We rent welding equipment by the week to small fabrication shops, and it comes back dirty and knocked about. We need a collaborative robot arm for MIG welding that a welder can teach by hand.

1. It brings the torch to a seam at any angle, with its tool face at least 600 mm from the shoulder's axis.
2. It carries 3 kg at the tool face, torch and bracket included. Its joints turn at 180°/s.
3. It swings at least 150° each way at its base, so that one arm serves two jigs.
4. The tool face is to ISO 9409-1-50-4-M6. Beside it is an M8 socket with 24 V, 1 A and two inputs.
5. It takes our stock torch: 200 A, air cooled, with a keyed 18 mm neck bent 37°, a 28 mm hose and a Euro plug. Welding current must not reach the arm. Taught programs must still run after a torch change.
6. It runs on 48 V DC from a control box, at 310 W in use.
7. People work beside it without a fence, to ISO 10218-1 and ISO/TS 15066. If power fails, it holds its load in any pose.
8. It is sealed to IP54 against grinding dust, spatter and splashes.
9. It bolts to our tables from below with four M10 screws at 173 by 185 mm, and covers no more than 240 by 240 mm of the table.
10. One person lifts it: 22 kg at most with stand and torch, without the hose.
11. Our depot can change the drive of any joint with hand tools.
12. We take 100 a year. The maker is a small machine shop that turns and mills. It can buy castings and small plastic moulds, but no dies for metal parts, and two fitters build every arm.

**Design reasoning**

**What the shoulder has to hold**

Any torch angle at any point takes six turning axes: base, shoulder, elbow and three wrists, J1 to J6. I make the upper arm 280 mm and the forearm 286. J6 then lies another 101 mm out, so the tool face, looking down, reaches 280 + 286 + 101 = 667 mm from the shoulder's axis. With the contact tip on the table, J4 must stand 203 mm above J2, and √(566² − 203²) + 101 = 629 mm is left. Links of 539 mm together would just do; I keep the spare.

The worst static load is the arm stretched level, with the 3 kg centred 100 mm ahead of the tool face. The payload's lever at J2 is 0.78 m: 3 × 9.81 × 0.78 = 23 N m. My mass budget for the links gives (3.4 × 0.14 + 1.7 × 0.47 + 1.15 × 0.57 + 1.15 × 0.63 + 0.5 × 0.67) × 9.81 = 29 N m more. So J2 holds 52 N m, and by the same sum J3 holds about 27 and J4 about 7.5.

Planetary gears are the plain choice of reducer, but 5 arc minutes of backlash at 0.7 m is 1 mm, as much as the welding wire is thick. I take strain wave units with a crossed roller bearing built in, which also carries the next link. Size 17 bears 31 N m without a time limit: enough for J3, far too little for J2. So J1 and J2 get size 20 (64 N m, 107 peak), J3 size 17 (31, 70 peak) and the wrists size 14 (10, 36 peak). Three sizes serve six axes, which keeps the depot's shelf short.

The flexspline is held and the circular spline turns, so 200 and 202 teeth give 101 to 1, and 180°/s asks 3,030 rpm of the motor. Frameless motors of 1.05, 0.5 and 0.25 N m give 74, 35 and 18 N m at the joint at 70% efficiency, more than the reducers bear continuously. Spring brakes of 1.0, 0.6 and 0.25 N m hold 101, 61 and 25 N m, about twice the static load or more.

**One housing, one cartridge**

Each joint is a tee: the drive fills the barrel, and the next or previous link plugs into the branch. The forearm runs 114 mm beside the upper arm, so the two tubes pass each other. A forked elbow would need a second bearing and would stop the forearm against the upper arm.

Motor, bearings and brake make a cartridge that slides in from the output end, ahead of the reducer. Twelve M3 screws (eight at the wrists) run through the reducer, bearing plate and sleeve flange into a ledge in the housing. The bearing plate's spigot centres the motor on the reducer itself, so the wave generator needs no coupling.

Three housing patterns make 200, 100 and 300 pieces a year. Die casting is ruled out, and milling hollow tees from solid would turn most of each block into chips. I sand cast them in A356 on a core, with walls of 4, 3.5 and 3 mm, leave stock in the bores and mill them in three set-ups. The elbow bend is cast likewise. The caps are moulded in PC-ABS.

The arms are drawn 6063 tubes, 70 and 55 mm across with 1.5 mm walls. At the bored laps 1.25 mm is left; there the upper tube's section modulus is 4,560 mm³, and J2's peak of 107 N m gives 23 MPa, perhaps three times that beside a rivet hole. That is about the fatigue strength of 6063-T6, so the laps' life is to be worked out. Turned ends are bonded in (at the elbow the forearm goes on the bend's own lap), and two sealed rivets secure and earth each lap.

Nine like faces join the arm. A spigot enters a collar, a 3 mm pin clocks it, and eight countersunk screws draw it tight. Pilots are 84, 74 and 64 mm. Behind the screw holes the bore steps down 0.6 mm a side, so the O-ring passes the holes free and is squeezed only at the end. A rubber band covers the screws, a lip seal closes each turning gap, and a foam gasket closes each cap.

**Power past six turning joints**

With the drives in the control box, the base would have to twist eighteen motor cores, twelve brake cores and all the encoder leads. I put a drive board in each joint instead. Then only four cables pass: 48 V, ground, earth, and one cable with the CAN pair and a 24 V safety line. They run through a cable tube on each axis, 10 mm in bore (8 at the wrists). Grommets grip them at both ends, about 102 mm apart at the base; 175° of twist lengthens a core 2.5 mm off the axis by (3.05 × 2.5)² / (2 × 102) = 0.3 mm, and I lay them with 1 mm of slack.

All joints at full speed and rated torque draw 189 N m × 3.14 rad/s / (0.7 × 0.85 × 48 V) = 21 A, so the power cores are 2.5 mm² as far as J4 and 1 mm² beyond. The safety line alone feeds the brakes and gate drivers; without it every brake closes, whatever the software does. A seventh board, in the tool flange, serves the M8 socket.

**The torch and its current**

A 28 mm hose can't pass a 10 mm bore. It stays outside, in two sliding holders on the arm tubes. The bracket sets the torch 86 mm off J6; its 37° neck brings the tip back to within 17 mm of that axis, so J6 turns the torch with little travel of the tip. A phenolic sleeve insulates the neck from the clamp. Keys and dowels locate neck, sleeve, block, arm and disc, so a changed torch returns close to its place.

**The stand**

The mounting plate is 162 mm square, too small for the table's screws, so it sits on a plinth of 200 by 212 by 42 mm. Solid iron would weigh about 13 kg and take the arm past 22 kg. I cast it hollow, with an 8 mm deck, walls of 6 to 8 mm and a post in each corner for the M10 thread.

**Building and mending it**

Cartridges, reducers and boards are fitted on the bench. The arm then grows upward from the plinth, each harness section being led to the next board before its face is closed. The caps go on after the electrical test, and the torch last.

To change a drive, the fitter takes off the cap, frees the harness, rolls back a band, undoes eight screws and parts the link. He takes off the board, encoder bracket and output flange, levers out the lip seal and reaches the reducer's screws. The seal is renewed each time. The power plugs are wider than the cable tubes, so their contacts must be clicked out and threaded through again. That is slow, and it is the price of slim joints.

**Against the list**

1. Reach: met with the tool face looking down, 667 mm, or 629 with the tip on the table. Missed with it looking level back at the shoulder: there it comes out only 566 − 90 = 476 mm. An upper arm 124 mm longer would cure it, but takes J2 to 52 + (7.5 × 0.124 + 3.4 × 0.062) × 9.81 = 63 of its 64 N m, with next to nothing left for the hose, so J2 would need a larger reducer and housing too. I ask the buyer whether any seam needs it. Six axes give the angles; close to full fold the wrist could meet the upper arm or the base joint's housing, so the controller limits the fold, as under 3.
2. Payload: met on static torque at every joint, 52 of 64, 27 of 31 and 7.5 of 10 N m, but without the hose's weight and pull, which J3 has little room for: past 4 N m there, or 2.5 at J4, the hose needs a hanger. Its pull and the speed under load are to be tested, and the motors' heat in their closed joints worked out.
3. Swing: met at the joint, 175° each way. There are no hard stops, so the limit rests on the encoders. I have the controller hold it as a safety-rated limit, with a second one that keeps the folding wrist 100 mm, a hand's room, off the upper arm and the base joint's housing. Both are to be tested. The hose's run at both ends is to be tested.
4. Tool face: met, with four M6 threads on a 50 mm circle, a 31.5 mm recess and a 6 mm pin hole. The M8 socket is there; its 24 V, 1 A and inputs are to be tested.
5. Torch: it fits, and the sleeve insulates it. But the earthed arm is bolted to the welding table, so with a bad return clamp the current can flow through it. The plinth needs an insulating sheet and bushes, which the model lacks. Repeatability after a change is to be tested: the neck key's 0.05 mm of play at 9 mm radius is 0.45 mm at the tip, so a jig must set the tip during bonding. Each spare torch needs its own bonded sleeve.
6. 48 V: met. 310 W is a mean for welding work, to be tested; short peaks go well above it.
7. Contact, like the welder's push in teaching, is sensed from motor current and the difference between two encoders; both are to be tested, the contact forces to both standards. For teaching by hand, ISO 10218-1 wants an emergency stop and an enabling switch near the tool; both must still be added. At 180°/s the stretched arm's tool face moves at 0.667 × 3.14 = 2.1 m/s, but by ISO/TS 15066 its 7 kg may strike a chest at no more than 280 / √(5.9 × 25,000) = 0.7 m/s. A safety-rated limit in the controller therefore holds every part of the arm and torch to that, or less if the torch's narrow tip asks it, unless a scanner finds nobody in reach. The torch's tip, 274 mm ahead of the tool face, can stand 0.566 + √(0.101² + (0.09 + 0.274)²) = 0.94 m from the shoulder's axis. Beside people the arm thus stretched swings at no more than 0.7 / 0.94 = 0.74 rad/s, or 42°/s. This limit too is to be tested. The brakes hold the load; their closing, which I put at 20 ms, is to be timed.
8. IP54: to be tested, once the foot has a seal on its plate; none is drawn.
9. Table: met, 200 by 212 mm, with M10 threads at 173 by 185 mm.
10. Mass: met by estimate, 18.7 kg (arm 11, torch parts 1.4, stand 6.3), to be weighed.
11. Drive change: met, slowly.
12. Volume: no metal dies are needed. Whether two fitters keep up with 100 arms a year is to be timed.

One weakness remains in the joint faces. At the loosest fit I estimate that friction holds 86 N m at the shoulder, 30 at the wrists and 24 at the tool flange, less than the peaks of 107, 36 and 36. The pin takes the rest, but at the shoulder its notch has 0.1 mm of play at 44 mm radius, which is 1.4 mm at 600 mm. After a hard knock, or a power cut in full motion, the taught points need checking. Before release the notch must fit the pin closely, or the controller keep starts and stops below what friction holds. The elbow's faces, at 70 N m, are still to be worked out.

No arm is released until the controller's limits on speed, swing and fold are in and tested, and the emergency stop and enabling switch near the tool, the plinth's insulation and the foot's seal are added. The longer upper arm and J2's larger reducer and housing wait for the buyer's answer, and the model below doesn't have them. If a seam needs them, J2's motor and brake and the arm's mass have to be worked out anew.

design.py (build123d, millimetres) builds the pieces and their assembly, and ends with product, the parts list, where each made piece names the folder of its shop programs. Its other words: bodies: what moves as one, the first standing still; joins: how the copies of a body hold; joints: a tree, each at 0 in the pose drawn; couples: gears, screws, belts and cables; cables: drawn only; order: each copy with the way it comes from, and how far; show: about six seconds of the product at work; stands: false if it is held, hung or bolted down; mounted: what a wall, door or bench holds; yearly: how many are made in a year; spec: the ratings, loads, sizes and flows of such a product; drives: what moves each axis; tools: tool points with their payload; tolerances: datums, sizes and fits that matter, by piece. Part 1 of 4:

FILE: design.py
"""Six-axis welding cobot with a MIG torch, on its plinth."""
import functools
import math
from collections import defaultdict
from dataclasses import dataclass, replace

from build123d import *


# ------------------------------------------------------------------ links and pose
UPPER_ARM = 280  # J2 to J3
FOREARM = 286  # J3 to J4
BEND_OFFSET = 58  # elbow housing's face to the forearm's axis
BEND_RISE = 52  # J3 to the start of the forearm tube
POSE = {1: 40.5, 2: 74, 3: -56.5, 4: 3.5, 5: 82.5, 6: 0}  # from the upright, stretched arm
TRAVEL = {1: 175, 2: 175, 3: 160, 4: 175, 5: 175, 6: 175}  # each way from there; the controller also keeps the arm off itself and its stand
SPEED = 180
RATIO = 101  # 200 and 202 teeth, flexspline held
PAYLOAD_KG = 3  # at the flange, torch and bracket included
SHOW = [(29, -22, 75, -17, 8, 7, 1.3),
        (23, -33.5, 106.5, 0.5, -0.5, 24.5, 0.5),
        (29, -36, 111.5, 1.5, -6, 27, 1),
        (36, -35.5, 112, 2, -10, 27, 1),
        (41, -18, 59, -29, -3, 11, 0.6),
        (-139, -16.5, 57, -30, -2, 10, 1.6),
        (-150, -14, 77.5, -26, -21.5, 61, 0.6)]

# ------------------------------------------------------------------ screws: ISO 261, ISO 273, ISO 4762, ISO 10642
# Every screw but those of the six end caps, and every pillar and screw-in socket, has medium thread locker, which seals it too; the joins list only plain threads
PITCH = {2: 0.4, 2.5: 0.45, 3: 0.5, 4: 0.7, 5: 0.8, 6: 1, 8: 1.25, 10: 1.5}
CLEAR = {2: 2.4, 2.5: 2.9, 3: 3.4, 4: 4.5, 5: 5.5, 6: 6.6, 8: 9}
HEAD = {2: 3.8, 2.5: 4.5, 3: 5.5, 4: 7, 5: 8.5, 6: 10, 8: 13}
KEY = {2: 1.5, 2.5: 2, 3: 2.5, 4: 3, 5: 4, 6: 5, 8: 6}
SUNK_HEAD = 2.24  # head over thread diameter
PIN_PRESS = 0.01  # the holes of pressed pins are reamed this much under size
DRILL_POINT, JIG_POINT = 140, 118  # carbide drills on the machines, HSS in the jigs

# ------------------------------------------------------------------ stand
PLINTH_X, PLINTH_Y, PLINTH_H, PLINTH_CORNER = 200, 212, 42, 3
PLINTH_EDGE = 0.5  # the milled edges of deck and sole are broken
PLINTH_WALL, PLINTH_DECK, PLINTH_POST, PLINTH_DRAFT = 7, 8, 27, 1.2  # hollow below, a post in each corner
TABLE_SCREWS = (PLINTH_X - PLINTH_POST, PLINTH_Y - PLINTH_POST)  # M10 from under the table
TABLE_THREAD = 18
PLATE, PLATE_T = 162, 10
PLATE_SCREWS = 68  # square of M8 screws from below
PLATE_SEAT_D, PLATE_SEAT_Z = 16, 31  # their spot faces
FOOT_D, FOOT_H, FOOT_RIM, FOOT_FLARE, FOOT_BLEND = 120, 48, 7, 29, 32
FOOT_PCD, SCALLOP_R, SCALLOP_PCD = 106, 14, 122
FOOT_TURN = 135  # the socket looks to the rear
FOOT_DOWEL, FOOT_DOWEL_DEPTH, FOOT_DOWEL_ANGLE = 5, 6, 70
FOOT_DOWEL_FIT, FOOT_SLOT_L = FOOT_DOWEL + 0.03, 7  # one dowel locates the foot in a hole; the other clocks it in a slot that points at that hole
TAG_W, TAG_H, TAG_T, TAG_Z = 80, 48, 0.5, 5  # the rating plate, on the base housing's back
BASE_SOCKET_Z, BASE_SOCKET_X, BASE_SOCKET_SEAT = 20, 45, 34  # its seat has room for a box spanner
BASE_SOCKET = (20, 1.5, 9, 18, 24, 23)  # thread, pitch, length inside and outside the wall's face, hexagon, coupling

# ------------------------------------------------------------------ joint faces: a spigot in a collar, under a band
SPIGOT = 10  # from the joint's face to the collar's shoulder
SPIGOT_PLAY, SPIGOT_FIT, COLLAR_FIT = 0.03, "js6", "JS6"  # a close, bare pilot, onto which the rim screws draw the collar
COLLAR_WALL = 4
FACE_GAP = 0.5  # between a housing and the collar that turns on it
SHOULDER = 2  # width of the collar's shoulder and the O-ring's step together
RIM_SCREWS = 8  # class 10.9, tightened crosswise on a dry pilot: M3 to 1.4 N m, M2.5 to 0.8
SINK = 0.15  # their heads under the collar's surface
PIN_D, PIN_L, PIN_Z, PIN_ANGLE = 3, 6, -2.5, 22.5  # clocking pin
NOTCH_W, NOTCH_DEPTH = 3.1, 4
PILOT_END, SEAL_STEP, SEAL_LEAD, NOSE_PLAY = -6.7, 0.6, 30, 0.1  # behind its holes the collar's bore steps down, by a cone of 30 degrees
O_CORD, O_GROOVE_W, O_GLAND, O_Z = 1.5, 1.9, 1.15, -8.25  # the O-ring passes holes and notch 0.25 clear, and is squeezed by 23% in that step
O_STRETCH = 0.5  # of its bore in the groove
BAND_T, BAND_FREE = 1.5, 0.98  # the rubber band's free bore over its seat
JOINT_SEAL_W, JOINT_SEAL_SEAT, JOINT_SEAL_STEP = 3, 2.8, 0.5  # the lip seal of the turning gap; it is levered out to reach the reducer
LIP_PRESS, RIM_PRESS, LIP_LEAD = 0.4, 0.1, (0.7, 1.7)  # a side, of its lip and its rubber rim; the flange's lead-in under the lip
CAP_EDGE, CAP_DISH, CAP_DISH_SHARE, CAP_DRAFT = 5, 0.6, 0.62, 1
CAP_WALL, CAP_ROOF, CAP_FLOOR, CAP_PILOT, CAP_BOSS_R = 2.2, 2.6, 2.5, 1.5, 5.2
CAP_RIBS, CAP_RIB_PITCH = 18, 15  # none at the branch, where the gasket leans over the mouth
CAP_RIB_T, CAP_RIB_DRAFT, CAP_LUG, CAP_LUG_PLAY = 1.7, 0.5, 3, 0.1  # the ribs end in lugs that enter the housing's bored mouth
SEAL_WASHER = (3.2, 7, 0.5)  # nylon, under the cap's screws
GASKET_T, GASKET_GAP, GASKET_INSET = 3, 2.1, 0.2  # closed-cell foam, free and fitted

# ------------------------------------------------------------------ drives, along z from the joint's face
SPLINE_Z = -2  # face of the circular spline
SKIRT_Z = 2.5  # end of the output flange's pilot
OUTPUT_SEAT = 3.3  # counterbores of its screws
HUB_Z, HUB_WALL, TUBE_PRESS = -12, 3, 0.03  # its hub, into which the cable tube is pressed
SEAL_W, SEAL_RIB = 4, 1.5
CAM_PILOT, LAND_RELIEF = 2, 0.1  # behind the wave generator's pilot the motor shaft is this much under the front bearing's bore
POCKET_Z = SPLINE_Z - SEAL_W  # floor of its pocket for the inner lip seal
PLATE_SPIGOT, PLATE_RIM, PLATE_PILOT, PLATE_PRESS = 1.4, 2, 2, 0.05  # bearing plate: in the flexspline, between the two, in the motor sleeve
SLEEVE_FLANGE, SLEEVE_WALL, SLEEVE_FLOOR, SLEEVE_SPIGOT, SLEEVE_HUB = 4, 2, 5, 1.5, 2
CARTRIDGE_SCREW, CARTRIDGE_PIN_L, CARTRIDGE_PIN_OUT, PIN_PLAY = (2, 5), 10, 2, 0.05
RETAINER_T, RETAINER_B, RETAINER_GROOVE, RETAINER_DEPTH, RETAINER_LAND = 0.7, 1.6, 0.75, 0.4, 0.85  # snap rings at the front bearing
WASHER_H, WASHER_FREE, WASHER_T = 1.4, 1.8, 0.3  # wave washer: fitted height, height as drawn, thickness
AIR_GAP, MAGNET_OVER, SLOTS, POLES = 0.6, 2, 18, 20
FLAT, TUBE_FLAT = 0.5, 0.2  # depth of the flats that key the brake's hub and the output encoder's ring
BRAKE_SCREW_L, BRAKE_GRIP, BRAKE_HUB_Z, BRAKE_HUB_L = 16, 11, 0.7, 9
RING_D, RING_T, RING_GAP = 26, 2, 0.6  # encoder rings; they are read from 0.2 to 1
READER_D, READER_T, READER_PCD, READER_SEAT = 38, 1, 33, 1.3
BRACKET_T, BRACKET_ARM, BRACKET_LEG, BRACKET_ANGLE, BRACKET_FILLET = 5, 11, 25, 25, 8.5
STEADY_FLOAT = 0.5  # each way, of the cable tube's bearing in the bracket
SHELF_W, SHELF_Y, PAD_Y, PAD, PAD_GAP = 28, 15, 21, (22, 5, 1.25), 1  # the shelf and gap pad that cool a large board's transistors
BOARD_T, BOARD_NOTCH = 1.6, (7, 23)  # the notch lets the harness and its plugs up from the branch
TUBE_TAIL = 0.5  # of the cable tube behind the output encoder's ring
GROMMET_LIP, GROMMET_RIM, GROMMET_SLIT, CORE_GRIP = 1.2, 1, 0.1, 0.2  # a grommet's flanges: thickness and width; its slits; its holes are this much under the cores
BUSH_L, BUSH_PRESS = 6, 0.4  # of the grommet in the cable tube
PILLAR_ANGLE, PILLAR_AF = 60, 5.5
LEAD_PITCH, LEAD_SLOT = 3.5, (10, 6)  # the motor's plug passes the slot
MOTOR_ANGLE, BRAKE_ANGLE, ENCODER_ANGLE = 102, 198, 256  # of their sockets round the board
BOARD_TURN = MOTOR_ANGLE - 90  # the motor socket lies on the board's own y
SIGNAL_D, BEND = 2.2, 3.15  # three twisted signal cores of 0.25 mm2; a bend's radius over its core's diameter
CORES = {"red": (-110, -1), "black": (-20, 0), "green": (70, 1), "blue": (160, 0)}  # bearing in the grommets, from the power plug's, and pole in its plug
ROW_PITCH, FOOT_LOOP_R = 3, 14  # of cores that lie side by side; the harness's loop in the foot
BEARINGS = {"6700": (10, 15, 4, 11.8), "6701": (12, 18, 4, 14), "6802": (15, 24, 5, 17.9), "6803": (17, 26, 5, 19.9),
            "6804": (20, 32, 7, 23.8), "6805": (25, 37, 7, 28.8)}  # ISO 15 bore, outside, width; inner ring's outside
FRONT_CLEARANCE = "C3"  # ISO 5753, of the front motor bearings: both rings are pressed, and the aluminium shaft grows in them as it warms
CONNECTORS = {"Large power": (3, 5, 7.5, 8, "60 V 30 A, 60 A for 10 s, crimp contacts 1 to 2.5 mm2"), "Small power": (3, 3, 5, 7, "60 V 13 A, crimp contacts 1 mm2"), "Signal": (3, 1.5, 3.5, 4.5, "50 V 2 A"),
              "Motor": (3, 3.5, 5.5, 7, "60 V 15 A"), "Brake": (2, 2, 4.5, 6, "60 V 2 A"), "Encoder": (6, 1.5, 3.5, 4.5, "50 V 2 A"),
              "Port": (4, 1.5, 3.5, 4.5, "50 V 2 A")}  # poles, pitch, thickness, depth, rating
PINS = defaultdict(lambda: (0.7, 1.1), {"Large power": (2.3, 3.6), "Small power": (1.4, 2.3), "Motor": (1.4, 2.6), "Brake": (0.8, 1.3)})  # hole and pad in the board
PLUG_GRIP = defaultdict(lambda: 3, {"Large power": 5, "Small power": 5})  # of a plug outside its socket
LATCH_W, LATCH_T, LATCH_BARB, LATCH_RAMP = 3, 0.8, 0.5, 1.5  # of a power plug
INLET_ANGLE, SIGNAL_TURN, SIGNAL_X = 219, 52, 17  # plugs beside a cable tube: the power plug's bearing, the signal plug's from that, and its end
BRANCH_INSET, BRANCH_POWER_Y, BRANCH_SIGNAL_Y = 9, 2.5, -9.5  # plugs at the board's notch


@dataclass(frozen=True)
class Stack:
    """The parts behind the motor that joints of like size share."""
    name: str
    front: str  # motor bearings
    rear: str
    steady: str  # bearing of the cable tube
    outer_seal: tuple  # shaft and bore; the two lip seals shut the grease in the reducer
    inner_seal: tuple
    shaft_bore: float
    cam_screw: float
    brake_d: float
    brake_l: float
    pillar_pcd: float
    pillars: tuple  # under the board, and from it to the cap
    board_d: float
    peak_amps: float
    cooled: bool
    wire_d: float  # of the power cores in the cable tube: 2.5 or 1 mm2, fine strands in ETFE, made for torsion
    lay: float  # radius on which the grommets hold them
    plug_x: float  # end of their plug

    def __post_init__(self):
        v = vars(self)
        v.update(tube_d=self.shaft_bore - 1, tube_bore=self.shaft_bore - 4, tube_end=BEARINGS[self.steady][0], ring_bore=BEARINGS[self.rear][0] - 1,
                 cam_pcd=(BEARINGS[self.front][0] + self.shaft_bore) / 2, brake_pcd=self.brake_d - 6, spigot_r=self.brake_d / 2 + 0.5, socket_r=self.board_d / 2 - 5.5)
        v["board_slot"] = self.tube_end, self.tube_bore  # oval, so that its grommet can't turn
        v["reader_h"] = SLEEVE_SPIGOT + self.brake_l + 2 * RING_GAP + RING_T + READER_T  # over the encoder bracket's feet
        v["bracket_h"] = round(self.reader_h + BRACKET_T + READER_SEAT, 1)


LARGE = Stack("Large", "6805", "6803", "6701", outer_seal=(25, 32), inner_seal=(28, 35), shaft_bore=14, cam_screw=2.5, brake_d=50, brake_l=16,
              pillar_pcd=58, pillars=(35, 10), board_d=70, peak_amps=14.5, cooled=True, wire_d=2.5, lay=2.5, plug_x=20)
SMALL = Stack("Small", "6804", "6802", "6700", outer_seal=(20, 26), inner_seal=(22, 28), shaft_bore=12, cam_screw=2, brake_d=39, brake_l=13,
              pillar_pcd=48, pillars=(30, 8), board_d=60, peak_amps=7, cooled=False, wire_d=1.8, lay=2, plug_x=15)


@dataclass(frozen=True)
class Size:
    """One size of joint. z runs from the output face to the cap; the branch points along x."""
    name: str
    stack: Stack
    d: float  # housing
    length: float  # over the cap
    wall: float
    branch_z: float
    branch_l: float  # from the axis to the band
    blend: float
    band: float
    cap: tuple  # its depth opposite the branch, at the sides, and at the branch
    rim_screw: tuple
    gear: int  # frame size of the strain wave unit
    gear_screws: int
    gear_screw_l: float
    output_screws: int
    spline_w: float
    race_w: float
    hat_t: float
    motor: tuple  # outside, stack, length over the windings, stator bore, rotor bore, bare rim, lead
    motor_nm: float
    lead_r: float
    brake_nm: float
    torque: tuple  # what the reducer bears: without a time limit, in starts and stops, and for a moment

    def __post_init__(self):
        v = vars(self)
        v["r"] = self.d / 2
        v["branch_r"] = self.r - 0.5
        v["collar_r"] = self.r - 1
        v["band_bore_r"] = round(BAND_FREE * self.collar_r - 0.05, 1)
        v["pilot_r"] = self.collar_r - COLLAR_WALL
        v["seal_r"] = self.pilot_r - SEAL_STEP
        v["o_ring_bore"] = 2 * (self.seal_r - O_GLAND) - O_STRETCH
        v["rim_z"] = -(self.band + FACE_GAP) / 2 - 0.1
        v["gear_r"] = self.r - 2
        v["gear_pcd"] = self.d - 10
        v["spline_r"] = self.r - 12
        v["output_pcd"] = 2 * self.spline_r - (8 if self.gear == 20 else 6)
        v["pitch_r"] = round(self.gear * 1.27, 1)
        v["race_z"] = SPLINE_Z + self.spline_w
        v["outer_z"] = self.race_z + 2
        v["brim_r"] = self.gear_pcd / 2 - 3
        v["hat_z"] = self.race_z + self.race_w + 1
        v["plate_z"] = self.hat_z + self.hat_t
        v["sleeve_z"] = self.plate_z + PLATE_RIM
        v["ledge_z"] = self.sleeve_z + SLEEVE_FLANGE
        v["ledge_thread"] = self.outer_z + self.gear_screw_l - self.ledge_z + 1
        v["ledge_end"] = self.ledge_z + self.ledge_thread + 4
        v["sleeve_r"] = self.motor[0] / 2 + SLEEVE_WALL
        v["ledge_r"] = self.gear_pcd / 2 - 3.5
        v["front_z"] = self.plate_z
        v["front_end"] = self.front_z + BEARINGS[self.stack.front][2]
        v["seal_z"] = self.front_z - SEAL_RIB - SEAL_W
        v["stator_z"] = self.front_end + 3 + MAGNET_OVER
        v["winding_z"] = self.stator_z + (self.motor[1] + self.motor[2]) / 2
        v["floor_z"] = self.winding_z + 1
        v["rear_z"] = self.floor_z - SLEEVE_HUB
        v["deck_z"] = self.floor_z + SLEEVE_FLOOR
        v["brake_z"] = self.deck_z + SLEEVE_SPIGOT
        v["bracket_z"] = self.deck_z + self.stack.reader_h
        v["motor_ring_z"] = self.bracket_z - READER_T - RING_GAP - RING_T
        v["steady_z"] = self.bracket_z + STEADY_FLOAT
        v["output_ring_z"] = self.bracket_z + BRACKET_T + READER_T + RING_GAP
        v["board_z"] = self.deck_z + self.stack.pillars[0]
        v["post_z"] = self.board_z + BOARD_T + self.stack.pillars[1]
        v["mouth_z"] = self.length - self.cap[0] - CAP_LUG


SHOULDER_SIZE = Size("Shoulder", LARGE, d=94, length=116, wall=4, branch_z=61, branch_l=54, blend=6.5, band=9, cap=(43, 32, 6), rim_screw=(3, 10),
                     gear=20, gear_screws=12, gear_screw_l=30, output_screws=16, spline_w=7.5, race_w=15, hat_t=3,
                     motor=(70, 15, 25, 51, 40, 2, 1.8), motor_nm=1.05, lead_r=29.5, brake_nm=1, torque=(64, 107, 191))
ELBOW_SIZE = Size("Elbow", LARGE, d=84, length=107.5, wall=3.5, branch_z=56, branch_l=50, blend=7, band=9, cap=(43, 31, 6), rim_screw=(3, 10),
                  gear=17, gear_screws=12, gear_screw_l=30, output_screws=16, spline_w=6.5, race_w=14, hat_t=3,
                  motor=(60, 10, 19, 43, 33, 1.8, 1.6), motor_nm=0.5, lead_r=26.5, brake_nm=0.6, torque=(31, 70, 143))
WRIST_SIZE = Size("Wrist", SMALL, d=74, length=95.5, wall=3, branch_z=49, branch_l=45, blend=7, band=7, cap=(38, 27, 5.5), rim_screw=(2.5, 8),
                  gear=14, gear_screws=8, gear_screw_l=25, output_screws=8, spline_w=6, race_w=13, hat_t=2.5,
                  motor=(50, 8, 16, 35, 26, 1.6, 1.4), motor_nm=0.25, lead_r=21.5, brake_nm=0.25, torque=(10, 36, 70))
SIZES = {1: SHOULDER_SIZE, 2: SHOULDER_SIZE, 3: ELBOW_SIZE, 4: WRIST_SIZE, 5: WRIST_SIZE, 6: WRIST_SIZE}

# ------------------------------------------------------------------ tubes
UPPER_D, FORE_D, TUBE_WALL = 70, 55, 1.5
END_CONE, END_LAP, END_WALL = 7, 25, 2  # tube ends
LAP_SKIM, LAP_LAND, LAP_PLAY, BOND = 0.1, 3, 0.04, 0.15  # a lap is centred in the bored tube at its root and its tip, with the epoxy between them
# A fixture clocks both ends of a link while the epoxy cures; two sealed blind rivets, set in it, secure and earth each lap
RIVET_SIDE, RIVET_SPREAD = {"Shoulder": 90, "Elbow": -90, "Wrist": -90}, 25
RIVET_D, RIVET_HEAD, RIVET_CROWN, RIVET_BULB = 3.2, 6.4, 1.1, 4.6  # ISO 15973
RIVET_HOLE, RIVET_PASS = 3.3, 3.6  # in the lap and in the tube: the two may lie 0.25 apart
UPPER_START = SHOULDER_SIZE.branch_l + SHOULDER_SIZE.band + END_CONE
UPPER_L = UPPER_ARM - UPPER_START - ELBOW_SIZE.branch_l - ELBOW_SIZE.band - END_CONE
FORE_L = FOREARM - BEND_RISE - WRIST_SIZE.branch_l - WRIST_SIZE.band - END_CONE
BEND_TOP_R = 28.5

# ------------------------------------------------------------------ tool flange: ISO 9409-1-50-4-M6
FLANGE_L, FLANGE_BODY = 41, 34
ISO_D, ISO_PCD, ISO_RECESS, ISO_RECESS_DEPTH, ISO_PIN, ISO_PIN_DEPTH, ISO_THREAD = 63, 50, 31.5, 5, 6, 7, 9.5
TOOL_BOARD_D, TOOL_BOARD_Z, TOOL_BOARD_PCD, TOOL_BOARD_NOTCH = 59, -27, 52, (10, 12)  # the notch passes the socket
TOOL_LEDGE_R, TOOL_WELL_R, TOOL_WELL_Z, TOOL_FLOOR_Z = 23.5, 20, -31, -33.5  # the well keeps the metal off the board's pins
TOOL_SOCKET_Z, TOOL_SOCKET_Y, TOOL_SOCKET_ANGLE, TOOL_SOCKET_SEAT = -20, 35.5, 270, 17
TOOL_LOOP_R, TOOL_PLUG_X, TOOL_SIGNAL_Y = 9, 3.5, 17.7  # the harness's loop over the board, and its plugs
TOOL_SOCKET, TOOL_CUPS = (10, 0.75, 12, 3, 12), 3  # thread, pitch, length inside and outside the wall's face, hexagon; its potted lead's root

# ------------------------------------------------------------------ torch bracket: z from the tool face, the torch toward -x
DISC_D, DISC_T, DISC_PILOT = 68, 6, 3
DISC_PCD, DISC_ANGLES, DISC_SEAT = 52, (210, 270, 330), 3.3
STUD_SPOTS = ((0, -4), (6, -15))
ARM_FOOT_L, ARM_FOOT_W, ARM_FOOT_T, ARM_T = 60, 33, 6, 9
ARM_OUTLINE = ((-12, DISC_T), (-44, DISC_T), (-60, 30), (-60, 94), (-43, 94), (-43, 63), (-12, 11))  # x, z
ARM_SLOT, ARM_SLOT_W = ((-42, 15), (-53, 34)), 4
ARM_SCREWS, ARM_DOWELS = ((-54.5, 76), (-48.5, 88)), ((-47, 74.5), (-56, 89.5))  # x, z; from the far side
BRACKET_DOWEL, HEEL_DOWEL_AT, HEEL_DOWEL_L, ISO_PIN_L = 4, (-24, 4.5), 10, 16  # the flange's dowel and one in the disc locate the arm
TORCH_X, TORCH_Y = -85, 16
BLOCK_Z, BLOCK_L, BLOCK_W = 70, 30, 42
BLOCK_BOTTOM, BLOCK_STEP_X, BLOCK_STEP, BLOCK_SLOT_X = -37, -66, 6, -66
BLOCK_REBATE_W, BLOCK_REBATE = 8, 2  # along its lower edge
MORTISE_W, ARM_SEAT = ARM_T + 0.1, 5.5
MORTISE_DEPTH = ARM_OUTLINE[3][1] - BLOCK_Z + 0.5  # its floor clears the arm's end, so that the two dowels alone locate the block
CLAMP_H, CLAMP_GAP, CLAMP_SCREWS, CLAMP_SEAT, CLAMP_BEVEL = 15, 1, (32, 16), 4.5, 1.2
BLOCK_SIDE = TORCH_Y + BLOCK_W / 2 - BLOCK_STEP
LINER_D, LINER_COLLAR_D, LINER_COLLAR = 24, 27, 4  # the insulating sleeve
INDEX_L, INDEX_OUT = 10, 1.6  # a dowel in the block's seat clocks the sleeve
NECK_KEY, NECK_KEY_L = 3, 8  # and the neck's round key clocks the torch in it

# ------------------------------------------------------------------ torch and hose
HOSE_D, BARREL_D, NECK_COLLAR_D, NECK_D, NOZZLE_D = 28, 34, 20, 18, 16.5
COLLAR_Z, COLLAR_DOME, BARREL_Z, BARREL_END, NECK_Z = -42, 9, -24, 50, BLOCK_Z - LINER_COLLAR
NECK_KNEE, NECK_R, NECK_ANGLE = 167, 55, 37
INSULATOR_S, HOLDER_S, NOZZLE_S, CLIP_S, TIP_S = 31, 60, 73, 91, 133  # from the knee along the nozzle
HOLDER_H, HOLDER_R, HOLDER_T, HOLDER_FOOT, HOLDER_SCREWS = 26, 28, 24, 66, 44
HOLDER_BALL, HOLDER_INSERT_L, HOLDER_SPLIT, HOLDER_KNUCKLE = 22, 30, 6, 4  # the ball that the hose slides in; the lid's seam, with its hinge and latch
STRAP_W, STRAP_T, STRAP_LINER, STRAP_SADDLE = 22, 1.5, 3, 9.5
FORE_STRAP_X, UPPER_STRAP_X = 138, 140
STRAP_BOLT_ANGLE = 12
HOSE_SLANT = 2.3  # of the hose within its holders' play

UP = (Align.CENTER, Align.CENTER, Align.MIN)
DOWN = (Align.CENTER, Align.CENTER, Align.MAX)
FLIP = Rot(180, 0, 0)


# ================================================================== features that many pieces have
def polar(r, angle):
    return r * math.cos(math.radians(angle)), r * math.sin(math.radians(angle))


def bevelled(corners):
    """A closed outline; a third number at a corner is its chamfer."""
    points = []
    for before, here, after in zip([corners[-1], *corners], corners, [*corners[1:], corners[0]]):
        if len(here) == 2:
            points.append(here)
            continue
        for other in (before, after):
            share = here[2] / math.dist(here[:2], other[:2])
            points.append((here[0] + (other[0] - here[0]) * share, here[1] + (other[1] - here[1]) * share))
    return points


def half_section(corners):
    """The sketch of a round piece, from its (radius, z) corners."""
    return Face(Wire.make_polygon([(r, 0, z) for r, z in dict.fromkeys(bevelled(corners))]))


def ring(inner, outer, low, high, edge=None):
    """Corners of a plain ring, by its radii."""
    return [(r, z, edge) if edge else (r, z) for r, z in ((inner, low), (outer, low), (outer, high), (inner, high))]


def circle_of(pcd, count, z, start=0, turn=Rot()):
    return [Pos(*polar(pcd / 2, start + k * 360 / count), z) * turn for k in range(count)]


def square_of(x, y, z, turn=Rot()):
    return [Pos(i * x / 2, k * y / 2, z) * turn for i, k in ((1, 1), (-1, 1), (-1, -1), (1, -1))]


def radial(r, z, angle):
    """A place on a barrel, with its z outward."""
    return Rot(0, 0, angle) * Pos(r, 0, z) * Rot(0, 90, 0)


@dataclass
class Holes:
    """Like holes; each spot lies on the surface, with its z out of the metal."""
    spots: list
    d: float
    depth: float
    through: bool = False
    thread: float = 0  # pitch
    reamed: bool = False
    seat: tuple = ()  # counterbore: diameter, depth
    sink: float = 0  # countersink: diameter
    point: float = DRILL_POINT

    @property
    def drill(self):
        return self.d - self.thread - 0.2 * self.reamed

    @property
    def drilled(self):
        return self.depth + (0 if self.through else 2 * self.thread + 0.6 * self.reamed)

    def room(self):
        r, over = self.d / 2, 0.01
        mouth = [(self.seat[0] / 2, over), (self.seat[0] / 2, -self.seat[1]), (r, -self.seat[1])] if self.seat else \
            [(self.sink / 2 + over, over), (r, r - self.sink / 2)] if self.sink else [(r, over)]
        point = self.drill / 2 / math.tan(math.radians(self.point / 2))
        floor = [(0, -self.depth)] if self.drilled == self.depth else [(self.drill / 2, -self.depth), (self.drill / 2, -self.drilled), (0, -self.drilled - point)]
        hole = Solid.revolve(half_section([(0, over), *mouth, (r, -self.depth), *floor]), 360, Axis.Z)
        return [spot * hole for spot in self.spots]


def tapped(spots, d, depth, through=False, pitch=None):
    return Holes(spots, d, depth, through, thread=pitch or PITCH[d])


def passing(spots, d, depth, seat=0):
    """Clearance holes for screws of size d; seat is the depth of their counterbore, if any."""
    return Holes(spots, CLEAR[d], depth, True, seat=(HEAD[d] + 0.5, seat) if seat else ())


def jigged(holes):
    return replace(holes, point=JIG_POINT)


def drill(*patterns):
    for holes in patterns:
        add(holes.room(), mode=Mode.SUBTRACT)


def threads_of(*patterns):
    """The tapped holes of a bought unit, as the parts list gives them."""
    return [{"male": False, "d": h.d, "pitch": h.thread, "from": s.position, "to": (s * Pos(0, 0, -h.depth)).position} for h in patterns for s in h.spots]


def turned(corners, *patterns):
    """A round piece with its holes."""
    with BuildPart() as piece:
        revolve(half_section(corners), Axis.Z)
        drill(*patterns)
    return piece.part


# ================================================================== joint faces
def collar_bore(j):
    """Corners from the pilot's end through the O-ring's step and along the shoulder."""
    cone_end = PILOT_END - SEAL_STEP / math.tan(math.radians(SEAL_LEAD))
    return [(j.pilot_r, PILOT_END), (j.seal_r, cone_end), (j.seal_r, -SPIGOT), (j.pilot_r - SHOULDER, -SPIGOT)]


def collar_inside(j):
    """Corners from the collar's end into its bore and along its shoulder."""
    return [(j.collar_r, -FACE_GAP, 0.3), (j.pilot_r, -FACE_GAP, 0.5), *collar_bore(j)]


def rim_spots(j, r):
    return [radial(r, j.rim_z, k * 360 / RIM_SCREWS) for k in range(RIM_SCREWS)]


def collar_holes(j, at=Pos()):
    d = j.rim_screw[0]
    return Holes([at * s for s in rim_spots(j, j.collar_r)], CLEAR[d], COLLAR_WALL + 0.5, True, sink=round(SUNK_HEAD * d + 2 * SINK, 2))


def collar_notch(j, at=Pos()):
    """Place of the notch for the clocking pin, in the collar's end."""
    return at * Rot(0, 0, PIN_ANGLE) * Pos(j.collar_r - COLLAR_WALL / 2, 0, -FACE_GAP)


def pierce_collar(j, at=Pos()):
    drill(collar_holes(j, at))
    with Locations(collar_notch(j, at)):
        Box(COLLAR_WALL + 1, NOTCH_W, NOTCH_DEPTH, align=DOWN, mode=Mode.SUBTRACT)


def machine_collar(j, at=Pos()):
    """The collar on the end of a cast barrel."""
    revolve(at * half_section([(j.collar_r, -j.band), *collar_inside(j), (j.pilot_r - SHOULDER, -SPIGOT - j.wall), (j.r - 2, -SPIGOT - j.wall), (j.r - 2, -j.band)]), Axis(at))
    revolve(at * half_section([(0, 0), (j.pilot_r, 0), *collar_bore(j), (j.pilot_r - SHOULDER, -SPIGOT - j.wall - 0.5), (0, -SPIGOT - j.wall - 0.5)]),
            Axis(at), mode=Mode.SUBTRACT)
    pierce_collar(j, at)


def spigot_outside(j):
    """Corners from the spigot's leading edge past the O-ring's groove to the pilot."""
    nose, root, low, high = j.seal_r - NOSE_PLAY, j.seal_r - O_GLAND, O_Z - O_GROOVE_W / 2, O_Z + O_GROOVE_W / 2
    return [(nose, -SPIGOT, 0.3), (nose, low), (root, low), (root, high), (nose, high), (j.pilot_r - SPIGOT_PLAY / 2, PILOT_END)]


def spigot_holes(j):
    r = j.pilot_r - SPIGOT_PLAY / 2
    return [jigged(tapped(rim_spots(j, r), j.rim_screw[0], j.rim_screw[1] - COLLAR_WALL + 1)), jigged(Holes([radial(r, PIN_Z, PIN_ANGLE)], PIN_D - PIN_PRESS, PIN_L / 2, reamed=True))]


def mouth(j):
    """Where the spigot that enters a housing's branch has its origin."""
    return Pos(j.branch_l + j.band, 0, j.branch_z) * Rot(0, 90, 0)


def make_band(j):
    return turned(ring(j.band_bore_r, j.collar_r + BAND_T, 0, j.band - 0.3))


# ================================================================== housings and caps
def seam(j):
    """Centre (x, z) and radius of the hollow curve on which a cap meets its housing."""
    arc = Edge.make_three_point_arc(*[(x, 0, j.length - depth) for x, depth in zip((-j.r, 0, j.r), j.cap)])
    return arc.arc_center.X, arc.arc_center.Z, arc.radius


def above_seam(j, lift=0):
    x, z, r = seam(j)
    return Solid.make_cylinder(r - lift, 2 * j.d, Plane((x, -j.d, z), x_dir=(0, 0, 1), z_dir=(0, 1, 0)))


@functools.cache
def tee(r, branch_r, branch_z, blend, low, high, reach):
    """A barrel and its branch, blended."""
    with BuildPart() as body:
        with Locations((0, 0, low)):
            Cylinder(r, high - low, align=UP, rotation=(0, 0, 180))
        with Locations(Pos(0, 0, branch_z) * Rot(0, 90, 0)):
            Cylinder(branch_r, reach, align=UP)
        fillet([e for e in body.edges() if e.geom_type not in (GeomType.CIRCLE, GeomType.LINE)], blend)
    return body.part


def housing_room(j, stock=0, past=1):
    """The cored hollow of a housing, with stock in the bores that are machined; it runs past all three openings."""
    inner, ledge, end = j.r - j.wall, j.ledge_r - stock, j.ledge_end
    throat, wide = j.pilot_r - SHOULDER - stock, j.branch_r - j.wall
    with BuildPart() as room:
        revolve(mouth(j) * half_section([(0, past), (throat, past), (throat, -SPIGOT - j.wall / 2), (throat + stock, -SPIGOT - j.wall), (wide, -SPIGOT - 2 * j.wall), (wide, -j.branch_l - j.band), (0, -j.branch_l - j.band)]), Axis(mouth(j)))
        Cylinder(j.r - 0.2, end, align=UP, rotation=(0, 0, 180), mode=Mode.SUBTRACT)  # the reducer's seat runs on across the branch
        revolve(Rot(0, 0, 180) * half_section([(0, -past), (j.gear_r - stock, -past), (j.gear_r - stock, j.ledge_z - stock, stock), (ledge, j.ledge_z - stock, 0.5), (ledge, end - 4 - stock),
                                              (inner, end + 0.5), (inner, j.mouth_z - stock), (inner - stock, j.mouth_z), (inner - stock, j.length + past), (0, j.length + past)]), Axis.Z)
    return room.part


def make_housing(j):
    skin, room = tee(j.r, j.branch_r, j.branch_z, j.blend, 0, j.length + 5, j.branch_l), housing_room(j)
    with BuildPart() as housing:
        add(skin)
        add(room, mode=Mode.SUBTRACT)
        add(above_seam(j), mode=Mode.SUBTRACT)
        Cylinder(j.gear_r + JOINT_SEAL_STEP, JOINT_SEAL_SEAT, align=UP, mode=Mode.SUBTRACT)
        for r, z in ((j.gear_r + JOINT_SEAL_STEP, 0), (j.gear_r, JOINT_SEAL_SEAT)):  # lead-ins for the seal and the reducer
            with Locations((0, 0, z)):
                Cone(r + 0.3, r - 0.2, 0.5, align=UP, mode=Mode.SUBTRACT)
        machine_collar(j, mouth(j))
        drill(*ledge_holes(j))
    return housing.part


def gear_spots(j, z):
    return circle_of(j.gear_pcd, j.gear_screws, z, 180 / j.gear_screws, FLIP)


def cartridge_pin_hole(j, z, depth, through=True):
    """One pin clocks reducer, bearing plate and motor sleeve in the housing."""
    return Holes(circle_of(j.gear_pcd, 1, z, 180, FLIP), PIN_D + PIN_PLAY, depth, through, reamed=True)


def ledge_holes(j):
    return [jigged(tapped(gear_spots(j, j.ledge_z), 3, j.ledge_thread)), jigged(cartridge_pin_hole(j, j.ledge_z, CARTRIDGE_PIN_OUT + 1, False))]


def pillar_spots(stack, z):
    return circle_of(stack.pillar_pcd, 3, z, PILLAR_ANGLE)


def cap_cone(j, wall, top):
    """The cap's drafted barrel, less a wall."""
    lean, middle = math.tan(math.radians(CAP_DRAFT)), j.length - j.cap[1]
    return Solid.make_cone(j.r - wall + lean * middle, j.r - wall - lean * (top - middle), top)


def cap_rib(j, angle):
    """A drafted rib, from the roof to a lead-in below the housing's rim; it is trimmed with the cap."""
    (x, z, radius), seat, inner, lean = seam(j), j.r - j.wall - CAP_LUG_PLAY, j.stack.board_d / 2 + 1, math.tan(math.radians(CAP_RIB_DRAFT))
    tip = z - math.sqrt(radius ** 2 - (polar(seat, angle)[0] - x) ** 2) - CAP_LUG
    corners = [(inner, tip), (seat - 0.8, tip), (seat + 5.2, tip + 9), (seat + 5.2, j.length + 5), (inner - lean * (j.length + 5 - tip), j.length + 5)]
    sides = [Wire.make_polygon([(r, side * (CAP_RIB_T / 2 - lean * (j.length - CAP_ROOF - h)), h) for r, h in corners]) for side in (-1, 1)]
    return Rot(0, 0, angle) * Solid.make_loft(sides, True)


def make_cap(j):
    outside, inside = [cone.fillet(r, cone.edges().sort_by(Axis.Z)[-1:]) for cone, r in ((cap_cone(j, 0, j.length), CAP_EDGE), (cap_cone(j, CAP_WALL, j.length - CAP_ROOF), CAP_EDGE - CAP_WALL))]
    hollow = inside - [cap_rib(j, 180 + (k - (CAP_RIBS - 1) / 2) * CAP_RIB_PITCH) for k in range(CAP_RIBS)]
    with BuildPart() as cap:
        add(outside)
        add(hollow, mode=Mode.SUBTRACT)
        add(above_seam(j, GASKET_GAP) + Solid.make_cylinder(j.r - j.wall - CAP_LUG_PLAY, j.length), mode=Mode.INTERSECT)
        with Locations(*pillar_spots(j.stack, j.post_z - CAP_PILOT)):  # bosses that slip over the pillars
            Cone(CAP_BOSS_R, CAP_BOSS_R + 0.2, CAP_PILOT + j.length - j.post_z - 1, align=UP)
            Cone(3.6, 3.3, CAP_PILOT, align=UP, mode=Mode.SUBTRACT)
        fillet(cap.edges().filter_by_position(Axis.Z, j.length - CAP_ROOF - 0.01, j.length - CAP_ROOF + 0.01).filter_by(GeomType.CIRCLE).sort_by(SortBy.RADIUS)[:3], 1)
        dish_r = CAP_DISH_SHARE * j.r
        with Locations((0, 0, j.length)):  # the round recess in the crown
            Cone(dish_r - CAP_DISH / 2, dish_r, CAP_DISH, align=DOWN, mode=Mode.SUBTRACT)
        with Locations((0, 0, j.length - CAP_ROOF)):  # the inside follows it, for an even wall
            Cone(dish_r, dish_r + CAP_DISH, CAP_DISH, align=DOWN)
        drill(Holes(pillar_spots(j.stack, j.length), CLEAR[3], j.length - j.post_z, True, seat=(SEAL_WASHER[1] + 0.4, j.length - j.post_z - CAP_FLOOR)))
    return cap.part


def make_gasket(j):
    """Drawn free; the cap squeezes it by 30%."""
    rim = Solid.revolve(half_section(ring(j.r - j.wall, j.r - GASKET_INSET, 0, j.length)), 360, Axis.Z) - above_seam(j)
    with BuildPart() as gasket:
        thicken(rim.faces().sort_by(lambda face: face.bounding_box().min.Z)[-1], GASKET_T)
    return gasket.part


# ================================================================== made pieces of a drive
def output_spots(j, z):
    return circle_of(j.output_pcd, j.output_screws, z, 180 / j.output_screws, FLIP)


def output_flange_section(j):
    bore, pocket, land = j.stack.tube_end / 2, j.stack.inner_seal[1] / 2, j.pilot_r - SPIGOT_PLAY / 2
    return [(bore, HUB_Z, 0.3), (bore + HUB_WALL, HUB_Z, 0.5), (bore + HUB_WALL, -SPIGOT), *spigot_outside(j), (land, SKIRT_Z - LIP_LEAD[1]), (land - LIP_LEAD[0], SKIRT_Z),
            (j.spline_r + 0.015, SKIRT_Z, 0.5), (j.spline_r + 0.015, SPLINE_Z), (pocket, SPLINE_Z, 0.5), (pocket, POCKET_Z), (bore, POCKET_Z, 0.3)]


def output_flange_holes(j):
    return passing(output_spots(j, -SPIGOT), 3, SPIGOT + SPLINE_Z, OUTPUT_SEAT)


def make_output_flange(j):
    return turned(output_flange_section(j), output_flange_holes(j), *spigot_holes(j))


def cable_tube_section(j):
    s, end = j.stack, j.output_ring_z + RING_T + TUBE_TAIL
    root, seat = (s.tube_end + TUBE_PRESS) / 2, s.tube_end / 2 - 0.015
    return [(s.tube_bore / 2, HUB_Z, 0.4), (root, HUB_Z, 0.3), (root, POCKET_Z), (s.tube_d / 2, POCKET_Z), (s.tube_d / 2, j.steady_z), (seat, j.steady_z), (seat, end, 0.3), (s.tube_bore / 2, end, 0.3)]


def tube_flat(j):
    """Where the flat for the output encoder's ring begins."""
    return j.stack.tube_end / 2 - TUBE_FLAT, 0, j.output_ring_z - 1


def cut_flat(start):
    with Locations(start):
        Box(2, 10, 40, align=(Align.MIN, Align.CENTER, Align.MIN), mode=Mode.SUBTRACT)


def make_cable_tube(j):
    with BuildPart() as tube:
        revolve(half_section(cable_tube_section(j)), Axis.Z)
        cut_flat(tube_flat(j))
    return tube.part


def bearing_plate_section(j):
    """Its spigot centres the motor on the reducer itself; with the shaft's two fits the wave generator runs within 0.02."""
    seal, nose, face, spigot = j.stack.outer_seal[1] / 2, j.seal_z - 0.5, j.plate_z - PLATE_SPIGOT, j.brim_r - 0.005
    seat, pilot = BEARINGS[j.stack.front][1] / 2 - 0.005, stator_seat(j) + PLATE_PRESS / 2
    groove, hub = j.front_end + RETAINER_GROOVE, BEARINGS[j.stack.front][1] / 2 + 2
    return [(seal, nose, 0.5), (seal + 3, nose, 0.5), (seal + 3, face), (spigot, face, 0.3), (spigot, j.plate_z), (j.gear_r - 0.1, j.plate_z, 0.3), (j.gear_r - 0.1, j.sleeve_z, 0.3),
            (pilot, j.sleeve_z), (pilot, j.sleeve_z + PLATE_PILOT, 0.3), (hub, j.sleeve_z + PLATE_PILOT), (hub, groove + RETAINER_LAND, 0.5), (seat, groove + RETAINER_LAND, 0.3),
            (seat, groove), (seat + RETAINER_DEPTH, groove), (seat + RETAINER_DEPTH, j.front_end), (seat, j.front_end), (seat, j.front_z),
            (seal - 0.8, j.front_z), (seal - 0.8, j.seal_z + SEAL_W), (seal, j.seal_z + SEAL_W)]


def cartridge_screw_spots(j, z):
    return circle_of(j.gear_pcd, 2, z, 90, FLIP)


def bearing_plate_holes(j):
    d = CARTRIDGE_SCREW[0]
    return [passing(gear_spots(j, j.plate_z), 3, PLATE_RIM), cartridge_pin_hole(j, j.plate_z, PLATE_RIM),
            Holes(cartridge_screw_spots(j, j.plate_z), CLEAR[d], PLATE_RIM, True, sink=round(SUNK_HEAD * d + 2 * SINK, 2))]


def make_bearing_plate(j):
    return turned(bearing_plate_section(j), *bearing_plate_holes(j))


def stator_seat(j):
    return j.motor[0] / 2 + 0.025


def motor_sleeve_section(j):
    bore, outside, width, _ = BEARINGS[j.stack.rear]
    stator, step, spring, spigot = stator_seat(j), j.stator_z + j.motor[1], j.rear_z + width + WASHER_H, j.stack.spigot_r - 0.015
    return [(stator, j.sleeve_z, 0.3), (j.gear_r - 0.1, j.sleeve_z, 0.3), (j.gear_r - 0.1, j.ledge_z, 0.5), (j.sleeve_r, j.ledge_z), (j.sleeve_r, j.deck_z, 0.5), (spigot, j.deck_z), (spigot, j.brake_z, 0.3),
            (bore / 2 + 1, j.brake_z), (bore / 2 + 1, spring), (outside / 2 + 0.005, spring), (outside / 2 + 0.005, j.rear_z, 0.3),
            (j.motor[0] / 2 - 0.8, j.rear_z), (j.motor[0] / 2 - 0.8, step), (stator, step)]


def winding_room(j):
    """Radii of the trough for the windings, round the rear bearing's hub."""
    return BEARINGS[j.stack.rear][1] / 2 + 2, j.motor[0] / 2 - 0.8


def lead_spots(j, z):
    return [Rot(0, 0, MOTOR_ANGLE) * Pos(j.lead_r, k * LEAD_PITCH, z) for k in (-1, 0, 1)]


def lead_slot_at(j):
    return Rot(0, 0, BOARD_TURN) * Pos(0, j.motor[0] / 2 - 4.5, j.floor_z)


def brake_spots(stack, z):
    return circle_of(stack.brake_pcd, 3, z, 45)


def leg_spots(stack, z):
    return circle_of(stack.pillar_pcd, 3, z, BRACKET_ANGLE)


def motor_sleeve_holes(j):
    return [passing(gear_spots(j, j.sleeve_z), 3, SLEEVE_FLANGE), tapped(cartridge_screw_spots(j, j.sleeve_z), CARTRIDGE_SCREW[0], SLEEVE_FLANGE, True),
            replace(cartridge_pin_hole(j, j.sleeve_z, SLEEVE_FLANGE), d=PIN_D - PIN_PRESS),
            tapped(pillar_spots(j.stack, j.deck_z) + leg_spots(j.stack, j.deck_z), 3, SLEEVE_FLOOR + 1.2), tapped(brake_spots(j.stack, j.brake_z), 2.5, j.brake_z - j.floor_z, True)]


def make_motor_sleeve(j):
    with BuildPart() as sleeve:
        revolve(half_section(motor_sleeve_section(j)), Axis.Z)
        revolve(half_section(ring(*winding_room(j), j.rear_z, j.floor_z)), Axis.Z, mode=Mode.SUBTRACT)
        with BuildSketch(lead_slot_at(j)):
            SlotCenterToCenter(*LEAD_SLOT)
        extrude(amount=j.brake_z - j.floor_z, mode=Mode.SUBTRACT)
        drill(*motor_sleeve_holes(j))
    return sleeve.part


def motor_shaft_section(j):
    front, (rear, _, rear_w, _), s, groove = BEARINGS[j.stack.front][0], BEARINGS[j.stack.rear], j.stack, j.front_z - RETAINER_GROOVE
    rotor, first, last, end = j.motor[4] / 2 - 0.015, j.stator_z - MAGNET_OVER, j.stator_z + j.motor[1] + MAGNET_OVER, j.motor_ring_z + RING_T
    pilot, land = front / 2 - 0.005, (front - LAND_RELIEF) / 2  # the bearing passes the lip seal's land without touching it
    return [(s.shaft_bore / 2, j.race_z), (pilot, j.race_z, 0.5), (pilot, j.race_z + CAM_PILOT), (land, j.race_z + CAM_PILOT + 0.5), (land, groove),
            (front / 2 - RETAINER_DEPTH, groove), (front / 2 - RETAINER_DEPTH, j.front_z), (front / 2 + 0.005, j.front_z), (front / 2 + 0.005, j.front_end),
            (front / 2 + 1.5, j.front_end), (front / 2 + 1.5, first - 1), (rotor + 1.5, first - 1), (rotor + 1.5, first), (rotor, first), (rotor, last, 0.5),
            (rear / 2 + 1.2, last), (rear / 2 + 1.2, j.rear_z), (rear / 2 + 0.005, j.rear_z), (rear / 2 + 0.005, j.rear_z + rear_w), (rear / 2 - 0.02, j.rear_z + rear_w + 1),
            (rear / 2 - 0.02, j.motor_ring_z), (s.ring_bore / 2 - 0.015, j.motor_ring_z), (s.ring_bore / 2 - 0.015, end, 0.3), (s.shaft_bore / 2, end)]


def cam_spots(j, z):
    return circle_of(j.stack.cam_pcd, 4, z, 0, FLIP)


def motor_shaft_holes(j):
    return tapped(cam_spots(j, j.race_z), j.stack.cam_screw, 6)


def flat_x(stack):
    return BEARINGS[stack.rear][0] / 2 - FLAT


def shaft_flat(j):
    """Where the flat for the brake's hub begins."""
    return flat_x(j.stack), 0, j.brake_z + BRAKE_HUB_Z


def make_motor_shaft(j):
    with BuildPart() as shaft:
        revolve(half_section(motor_shaft_section(j)), Axis.Z)
        cut_flat(shaft_flat(j))
        drill(motor_shaft_holes(j))
    return shaft.part


def reader_spots(z, angle):
    return circle_of(READER_PCD, 2, z, angle)


def encoder_bracket_section(stack):
    """A cup that stands on the motor sleeve's spigot and centres both read heads and the cable tube's bearing."""
    steady, reader, outer, low = BEARINGS[stack.steady][1] / 2 + 0.01, READER_D / 2 + 0.03, stack.pillar_pcd / 2 + 3, stack.reader_h
    top = stack.pillars[0] - PAD_GAP if stack.cooled else stack.bracket_h
    collar = [(stack.spigot_r, BRACKET_LEG), (stack.spigot_r, top, 0.3)] if top > BRACKET_LEG else []
    return [(stack.spigot_r, 0, 0.3), (outer, 0, 0.3), (outer, BRACKET_LEG, 0.2), *collar, (reader, top, 0.3), (reader, low + BRACKET_T), (steady, low + BRACKET_T, 0.3),
            (steady, low), (reader, low), (reader, low - READER_SEAT, 0.3), (stack.spigot_r, low - READER_SEAT)]


def encoder_bracket_holes(stack):
    top = stack.reader_h + BRACKET_T
    return [tapped(reader_spots(top, 0) + reader_spots(top, 90), 2, BRACKET_T, True), passing(leg_spots(stack, BRACKET_LEG), 3, BRACKET_LEG)]


def encoder_bracket_outline(stack):
    """It leaves three legs of the cup's wall."""
    hub, lobe = READER_D / 2 - 0.5, stack.spigot_r - 1
    with BuildSketch() as outline:
        if stack.cooled:
            Circle(lobe)
            Rectangle(SHELF_W, 2 * lobe, BOARD_TURN, (Align.CENTER, Align.MIN), Mode.INTERSECT)
        Circle(hub)
        with PolarLocations(0, 3, BRACKET_ANGLE):
            Rectangle(stack.pillar_pcd / 2 + 6, BRACKET_ARM, align=(Align.MIN, Align.CENTER))
        offset(amount=BRACKET_FILLET, kind=Kind.INTERSECTION)
        offset(amount=-BRACKET_FILLET)  # rounds the inside corners
    return outline.sketch

def make_encoder_bracket(stack):
    outline = encoder_bracket_outline(stack)
    with BuildPart() as bracket:
        revolve(half_section(encoder_bracket_section(stack)), Axis.Z)
        extrude(outline, stack.pillars[0], mode=Mode.INTERSECT)
        if stack.cooled:
            with Locations(Rot(0, 0, BOARD_TURN) * Pos(0, SHELF_Y, stack.bracket_h)):
                Box(stack.board_d, stack.board_d, BRACKET_LEG, align=(Align.CENTER, Align.MAX, Align.MIN), mode=Mode.SUBTRACT)  # all of the collar but the shelf
        drill(*encoder_bracket_holes(stack))
    return bracket.part


def make_board(d, notch, angle, *patterns, slot=()):
    with BuildPart() as board:
        with BuildSketch():
            Circle(d / 2)
            with PolarLocations(d / 2, 1, angle):
                RectangleRounded(2 * notch[0], notch[1], 2, mode=Mode.SUBTRACT)
            if slot:
                SlotOverall(*slot, rotation=INLET_ANGLE - BOARD_TURN, mode=Mode.SUBTRACT)
        extrude(amount=BOARD_T)
        drill(*patterns)
    return board.part


def drive_board_spots(stack):
    return circle_of(stack.pillar_pcd, 3, BOARD_T, PILLAR_ANGLE - BOARD_TURN)


def socket_pins(kind, at):
    poles, pitch, *_ = CONNECTORS[kind]
    return [tuple((at * Pos(0, (k - (poles - 1) / 2) * pitch, PINS[kind][1] / 2 + 0.2)).position)[:2] for k in range(poles)]


def make_drive_board(stack):
    power = [Holes([Pos(x, y, BOARD_T) for x, y in socket_pins(kind, Rot(0, 0, -BOARD_TURN) * at)], PINS[kind][0], BOARD_T, True) for kind, at in socket_spots(stack).values() if "power" in kind]
    return make_board(stack.board_d, BOARD_NOTCH, -BOARD_TURN, Holes(drive_board_spots(stack), 3.2, BOARD_T, True), *power, slot=stack.board_slot)


def tool_board_spots(z):
    return circle_of(TOOL_BOARD_PCD, 3, z, 60)


def make_tool_board():
    return make_board(TOOL_BOARD_D, TOOL_BOARD_NOTCH, TOOL_SOCKET_ANGLE, Holes(tool_board_spots(BOARD_T), 2.7, BOARD_T, True))


# ================================================================== bought pieces of a drive
def roller_track(j, play):
    """Corners along the vee in which the crossed rollers run; they are drawn as one with the inner ring"""
    r, z = j.spline_r + 1 + play, j.race_z + j.race_w / 2
    return [(r, z - 2), (r + 2, z), (r, z + 2)]


def make_outer_race(j):
    r = j.spline_r + 1.05
    return turned([(r, j.outer_z), (j.gear_r - 0.015, j.outer_z, 0.3), (j.gear_r - 0.015, j.hat_z, 0.3), (r, j.hat_z), *roller_track(j, 0.05)[::-1]],
                  passing(gear_spots(j, j.outer_z), 3, j.hat_z - j.outer_z))


def inner_race_holes(j):
    return tapped(output_spots(j, j.race_z), 3, 7)


def make_inner_race(j):
    return turned([(j.pitch_r + 1, j.race_z), (j.spline_r + 1, j.race_z), *roller_track(j, 0), (j.spline_r + 1, j.hat_z - 1), (j.pitch_r + 1, j.hat_z - 1)], inner_race_holes(j))


def make_circular_spline(j):
    return turned(ring(j.pitch_r + 0.05, j.spline_r, SPLINE_Z, j.race_z, 0.4), passing(output_spots(j, SPLINE_Z), 3, j.spline_w))


def make_flexspline(j):
    r, brim = j.pitch_r, j.brim_r
    return turned([(r - 0.8, SPLINE_Z + 0.5), (r, SPLINE_Z + 0.5), (r, j.hat_z), (j.gear_r - 0.015, j.hat_z), (j.gear_r - 0.015, j.plate_z, 0.3),
                   (brim, j.plate_z), (brim, j.hat_z + 0.6), (r - 0.8, j.hat_z + 0.6, 0.5)], passing(gear_spots(j, j.hat_z), 3, j.hat_t), cartridge_pin_hole(j, j.hat_z, j.hat_t))


def make_wave_generator(j):
    """The inner lip seal runs on its ground nose."""
    s, pilot, cam, face = j.stack, BEARINGS[j.stack.front][0] / 2, j.pitch_r - 0.85, SPLINE_Z + 0.7
    inner, outer, tip = (s.cam_pcd + HEAD[s.cam_screw]) / 2 + 0.2, s.inner_seal[0] / 2, POCKET_Z + 1
    return turned([(s.shaft_bore / 2 - 0.2, face), (inner, face), (inner, tip), (outer, tip, 0.5), (outer, face),
                   (cam - 3.5, face), (cam - 3.5, face + 1), (cam - 1, face + 1), (cam - 1, face), (cam, face), (cam, j.race_z),
                   (pilot + 2, j.race_z), (pilot + 2, j.race_z + CAM_PILOT), (pilot, j.race_z + CAM_PILOT, 0.3), (pilot, j.race_z), (s.shaft_bore / 2 - 0.2, j.race_z)],
                  Holes(cam_spots(j, face), CLEAR[s.cam_screw], j.race_z - face, True, seat=(HEAD[s.cam_screw] + 0.2, j.race_z - 3 - face)))


def make_stator(j):
    outside, stack, _, bore = j.motor[:4]
    with BuildPart() as stator:
        revolve(half_section([(bore / 2, 0), (outside / 2, 0, 0.3), (outside / 2, stack, 0.3), (bore / 2, stack)]), Axis.Z)
        with PolarLocations(bore / 2, SLOTS):
            Box(2.4, 1.2, stack, align=UP, mode=Mode.SUBTRACT)  # slot mouths between the teeth
    return stator.part


def make_windings(j):
    outside, stack, length, bore, _, rim, _ = j.motor
    tall, outer, inner = (length - stack) / 2, outside / 2 - rim, bore / 2 + 1.3
    with BuildPart() as windings:
        for root, end in ((0, -tall), (stack, stack + tall)):
            revolve(half_section([(inner, root), (outer, root), (outer, end, 1), (inner, end, 1)]), Axis.Z)
            with Locations((0, 0, end)), PolarLocations((outer + inner) / 2, SLOTS):
                Box(outer - inner + 2, 0.9, tall * 1.5, mode=Mode.SUBTRACT)  # between the coils
    return windings.part


def make_rotor(j):
    _, stack, _, stator_bore, bore = j.motor[:5]
    outer = stator_bore / 2 - AIR_GAP
    with BuildPart() as rotor:
        revolve(half_section(ring(bore / 2, outer, -MAGNET_OVER, stack + MAGNET_OVER, 0.3)), Axis.Z)
        with Locations((0, 0, stack / 2)), PolarLocations(outer, POLES):
            Box(4, 0.5, stack + 2 * MAGNET_OVER, mode=Mode.SUBTRACT)  # between the magnets
    return rotor.part


def ball_track(number, play):
    """Corners along the row of balls, which is drawn as one with the inner ring"""
    _, _, width, parting = BEARINGS[number]
    r = parting / 2 + play
    return [(r, 0, 0.2), (r, width / 4), (r + width / 6, width / 2), (r, 3 * width / 4), (r, width, 0.2)]


def make_inner_ring(number):
    bore, _, width, _ = BEARINGS[number]
    return turned([(bore / 2, 0, 0.3), *ball_track(number, 0), (bore / 2, width, 0.3)])


def make_outer_ring(number):
    _, outside, width, _ = BEARINGS[number]
    return turned([(outside / 2, 0, 0.3), (outside / 2, width, 0.3), *ball_track(number, 0.02)[::-1]])


def make_retainer(inner):
    with BuildPart() as snap_ring:
        revolve(half_section(ring(inner, inner + RETAINER_B, 0, RETAINER_T)), Axis.Z, 340)
    return snap_ring.part


def make_shaft_retainer(stack):
    return make_retainer(BEARINGS[stack.front][0] / 2 - RETAINER_DEPTH)


def make_bore_retainer(stack):
    return make_retainer(BEARINGS[stack.front][1] / 2 + RETAINER_DEPTH - RETAINER_B)


def make_lip_seal(shaft_d, bore_d):
    shaft, outer = shaft_d / 2, bore_d / 2
    return turned([(shaft - 0.1, 0.5), (shaft + 1, 0), (shaft + 1, SEAL_W - 1.2), (outer - 1, SEAL_W - 1.2), (outer - 1, 0), (outer + 0.04, 0, 0.3), (outer + 0.04, SEAL_W, 0.3), (shaft + 0.4, SEAL_W), (shaft, 1.2)])


def make_joint_seal(j):
    """Drawn free; its lip looks out of the joint."""
    shaft, rim, back = j.pilot_r, j.gear_r + JOINT_SEAL_STEP + RIM_PRESS, JOINT_SEAL_W - 1.1
    return turned([(shaft - LIP_PRESS, 0.4), (shaft + 0.5, 0), (shaft + 1.2, back), (rim - 1.3, back), (rim - 1.3, 0), (rim, 0), (rim, JOINT_SEAL_W, 0.2), (shaft + 0.6, JOINT_SEAL_W), (shaft + 0.3, back)])


def make_wave_washer(stack):
    outer, wave = BEARINGS[stack.rear][1] / 2 - 0.2, (WASHER_FREE - WASHER_T) / 2
    edges = [Edge.make_spline([(*polar(r, a), wave + wave * math.cos(math.radians(3 * a))) for a in range(0, 360, 10)], periodic=True) for r in (outer - 2.1, outer)]
    with BuildPart() as washer:
        extrude(Face.make_surface_from_curves(*edges), WASHER_T, dir=(0, 0, 1))
    return washer.part


def make_brake_body(j):
    """Counter plate, three spacers and the coil's pot."""
    stack, bore = j.stack, BEARINGS[j.stack.rear][0] / 2 + 3
    with BuildPart() as body:
        revolve(half_section(ring(bore, stack.brake_d / 2, 0, 1.5)), Axis.Z)
        with Locations(*brake_spots(stack, 0)):
            Cylinder(2.3, 6, align=UP)
        revolve(half_section(ring(bore, stack.brake_d / 2, 5.6, stack.brake_l, 0.3)), Axis.Z)
        drill(passing(brake_spots(stack, stack.brake_l), 2.5, stack.brake_l, stack.brake_l - BRAKE_GRIP))
    return body.part
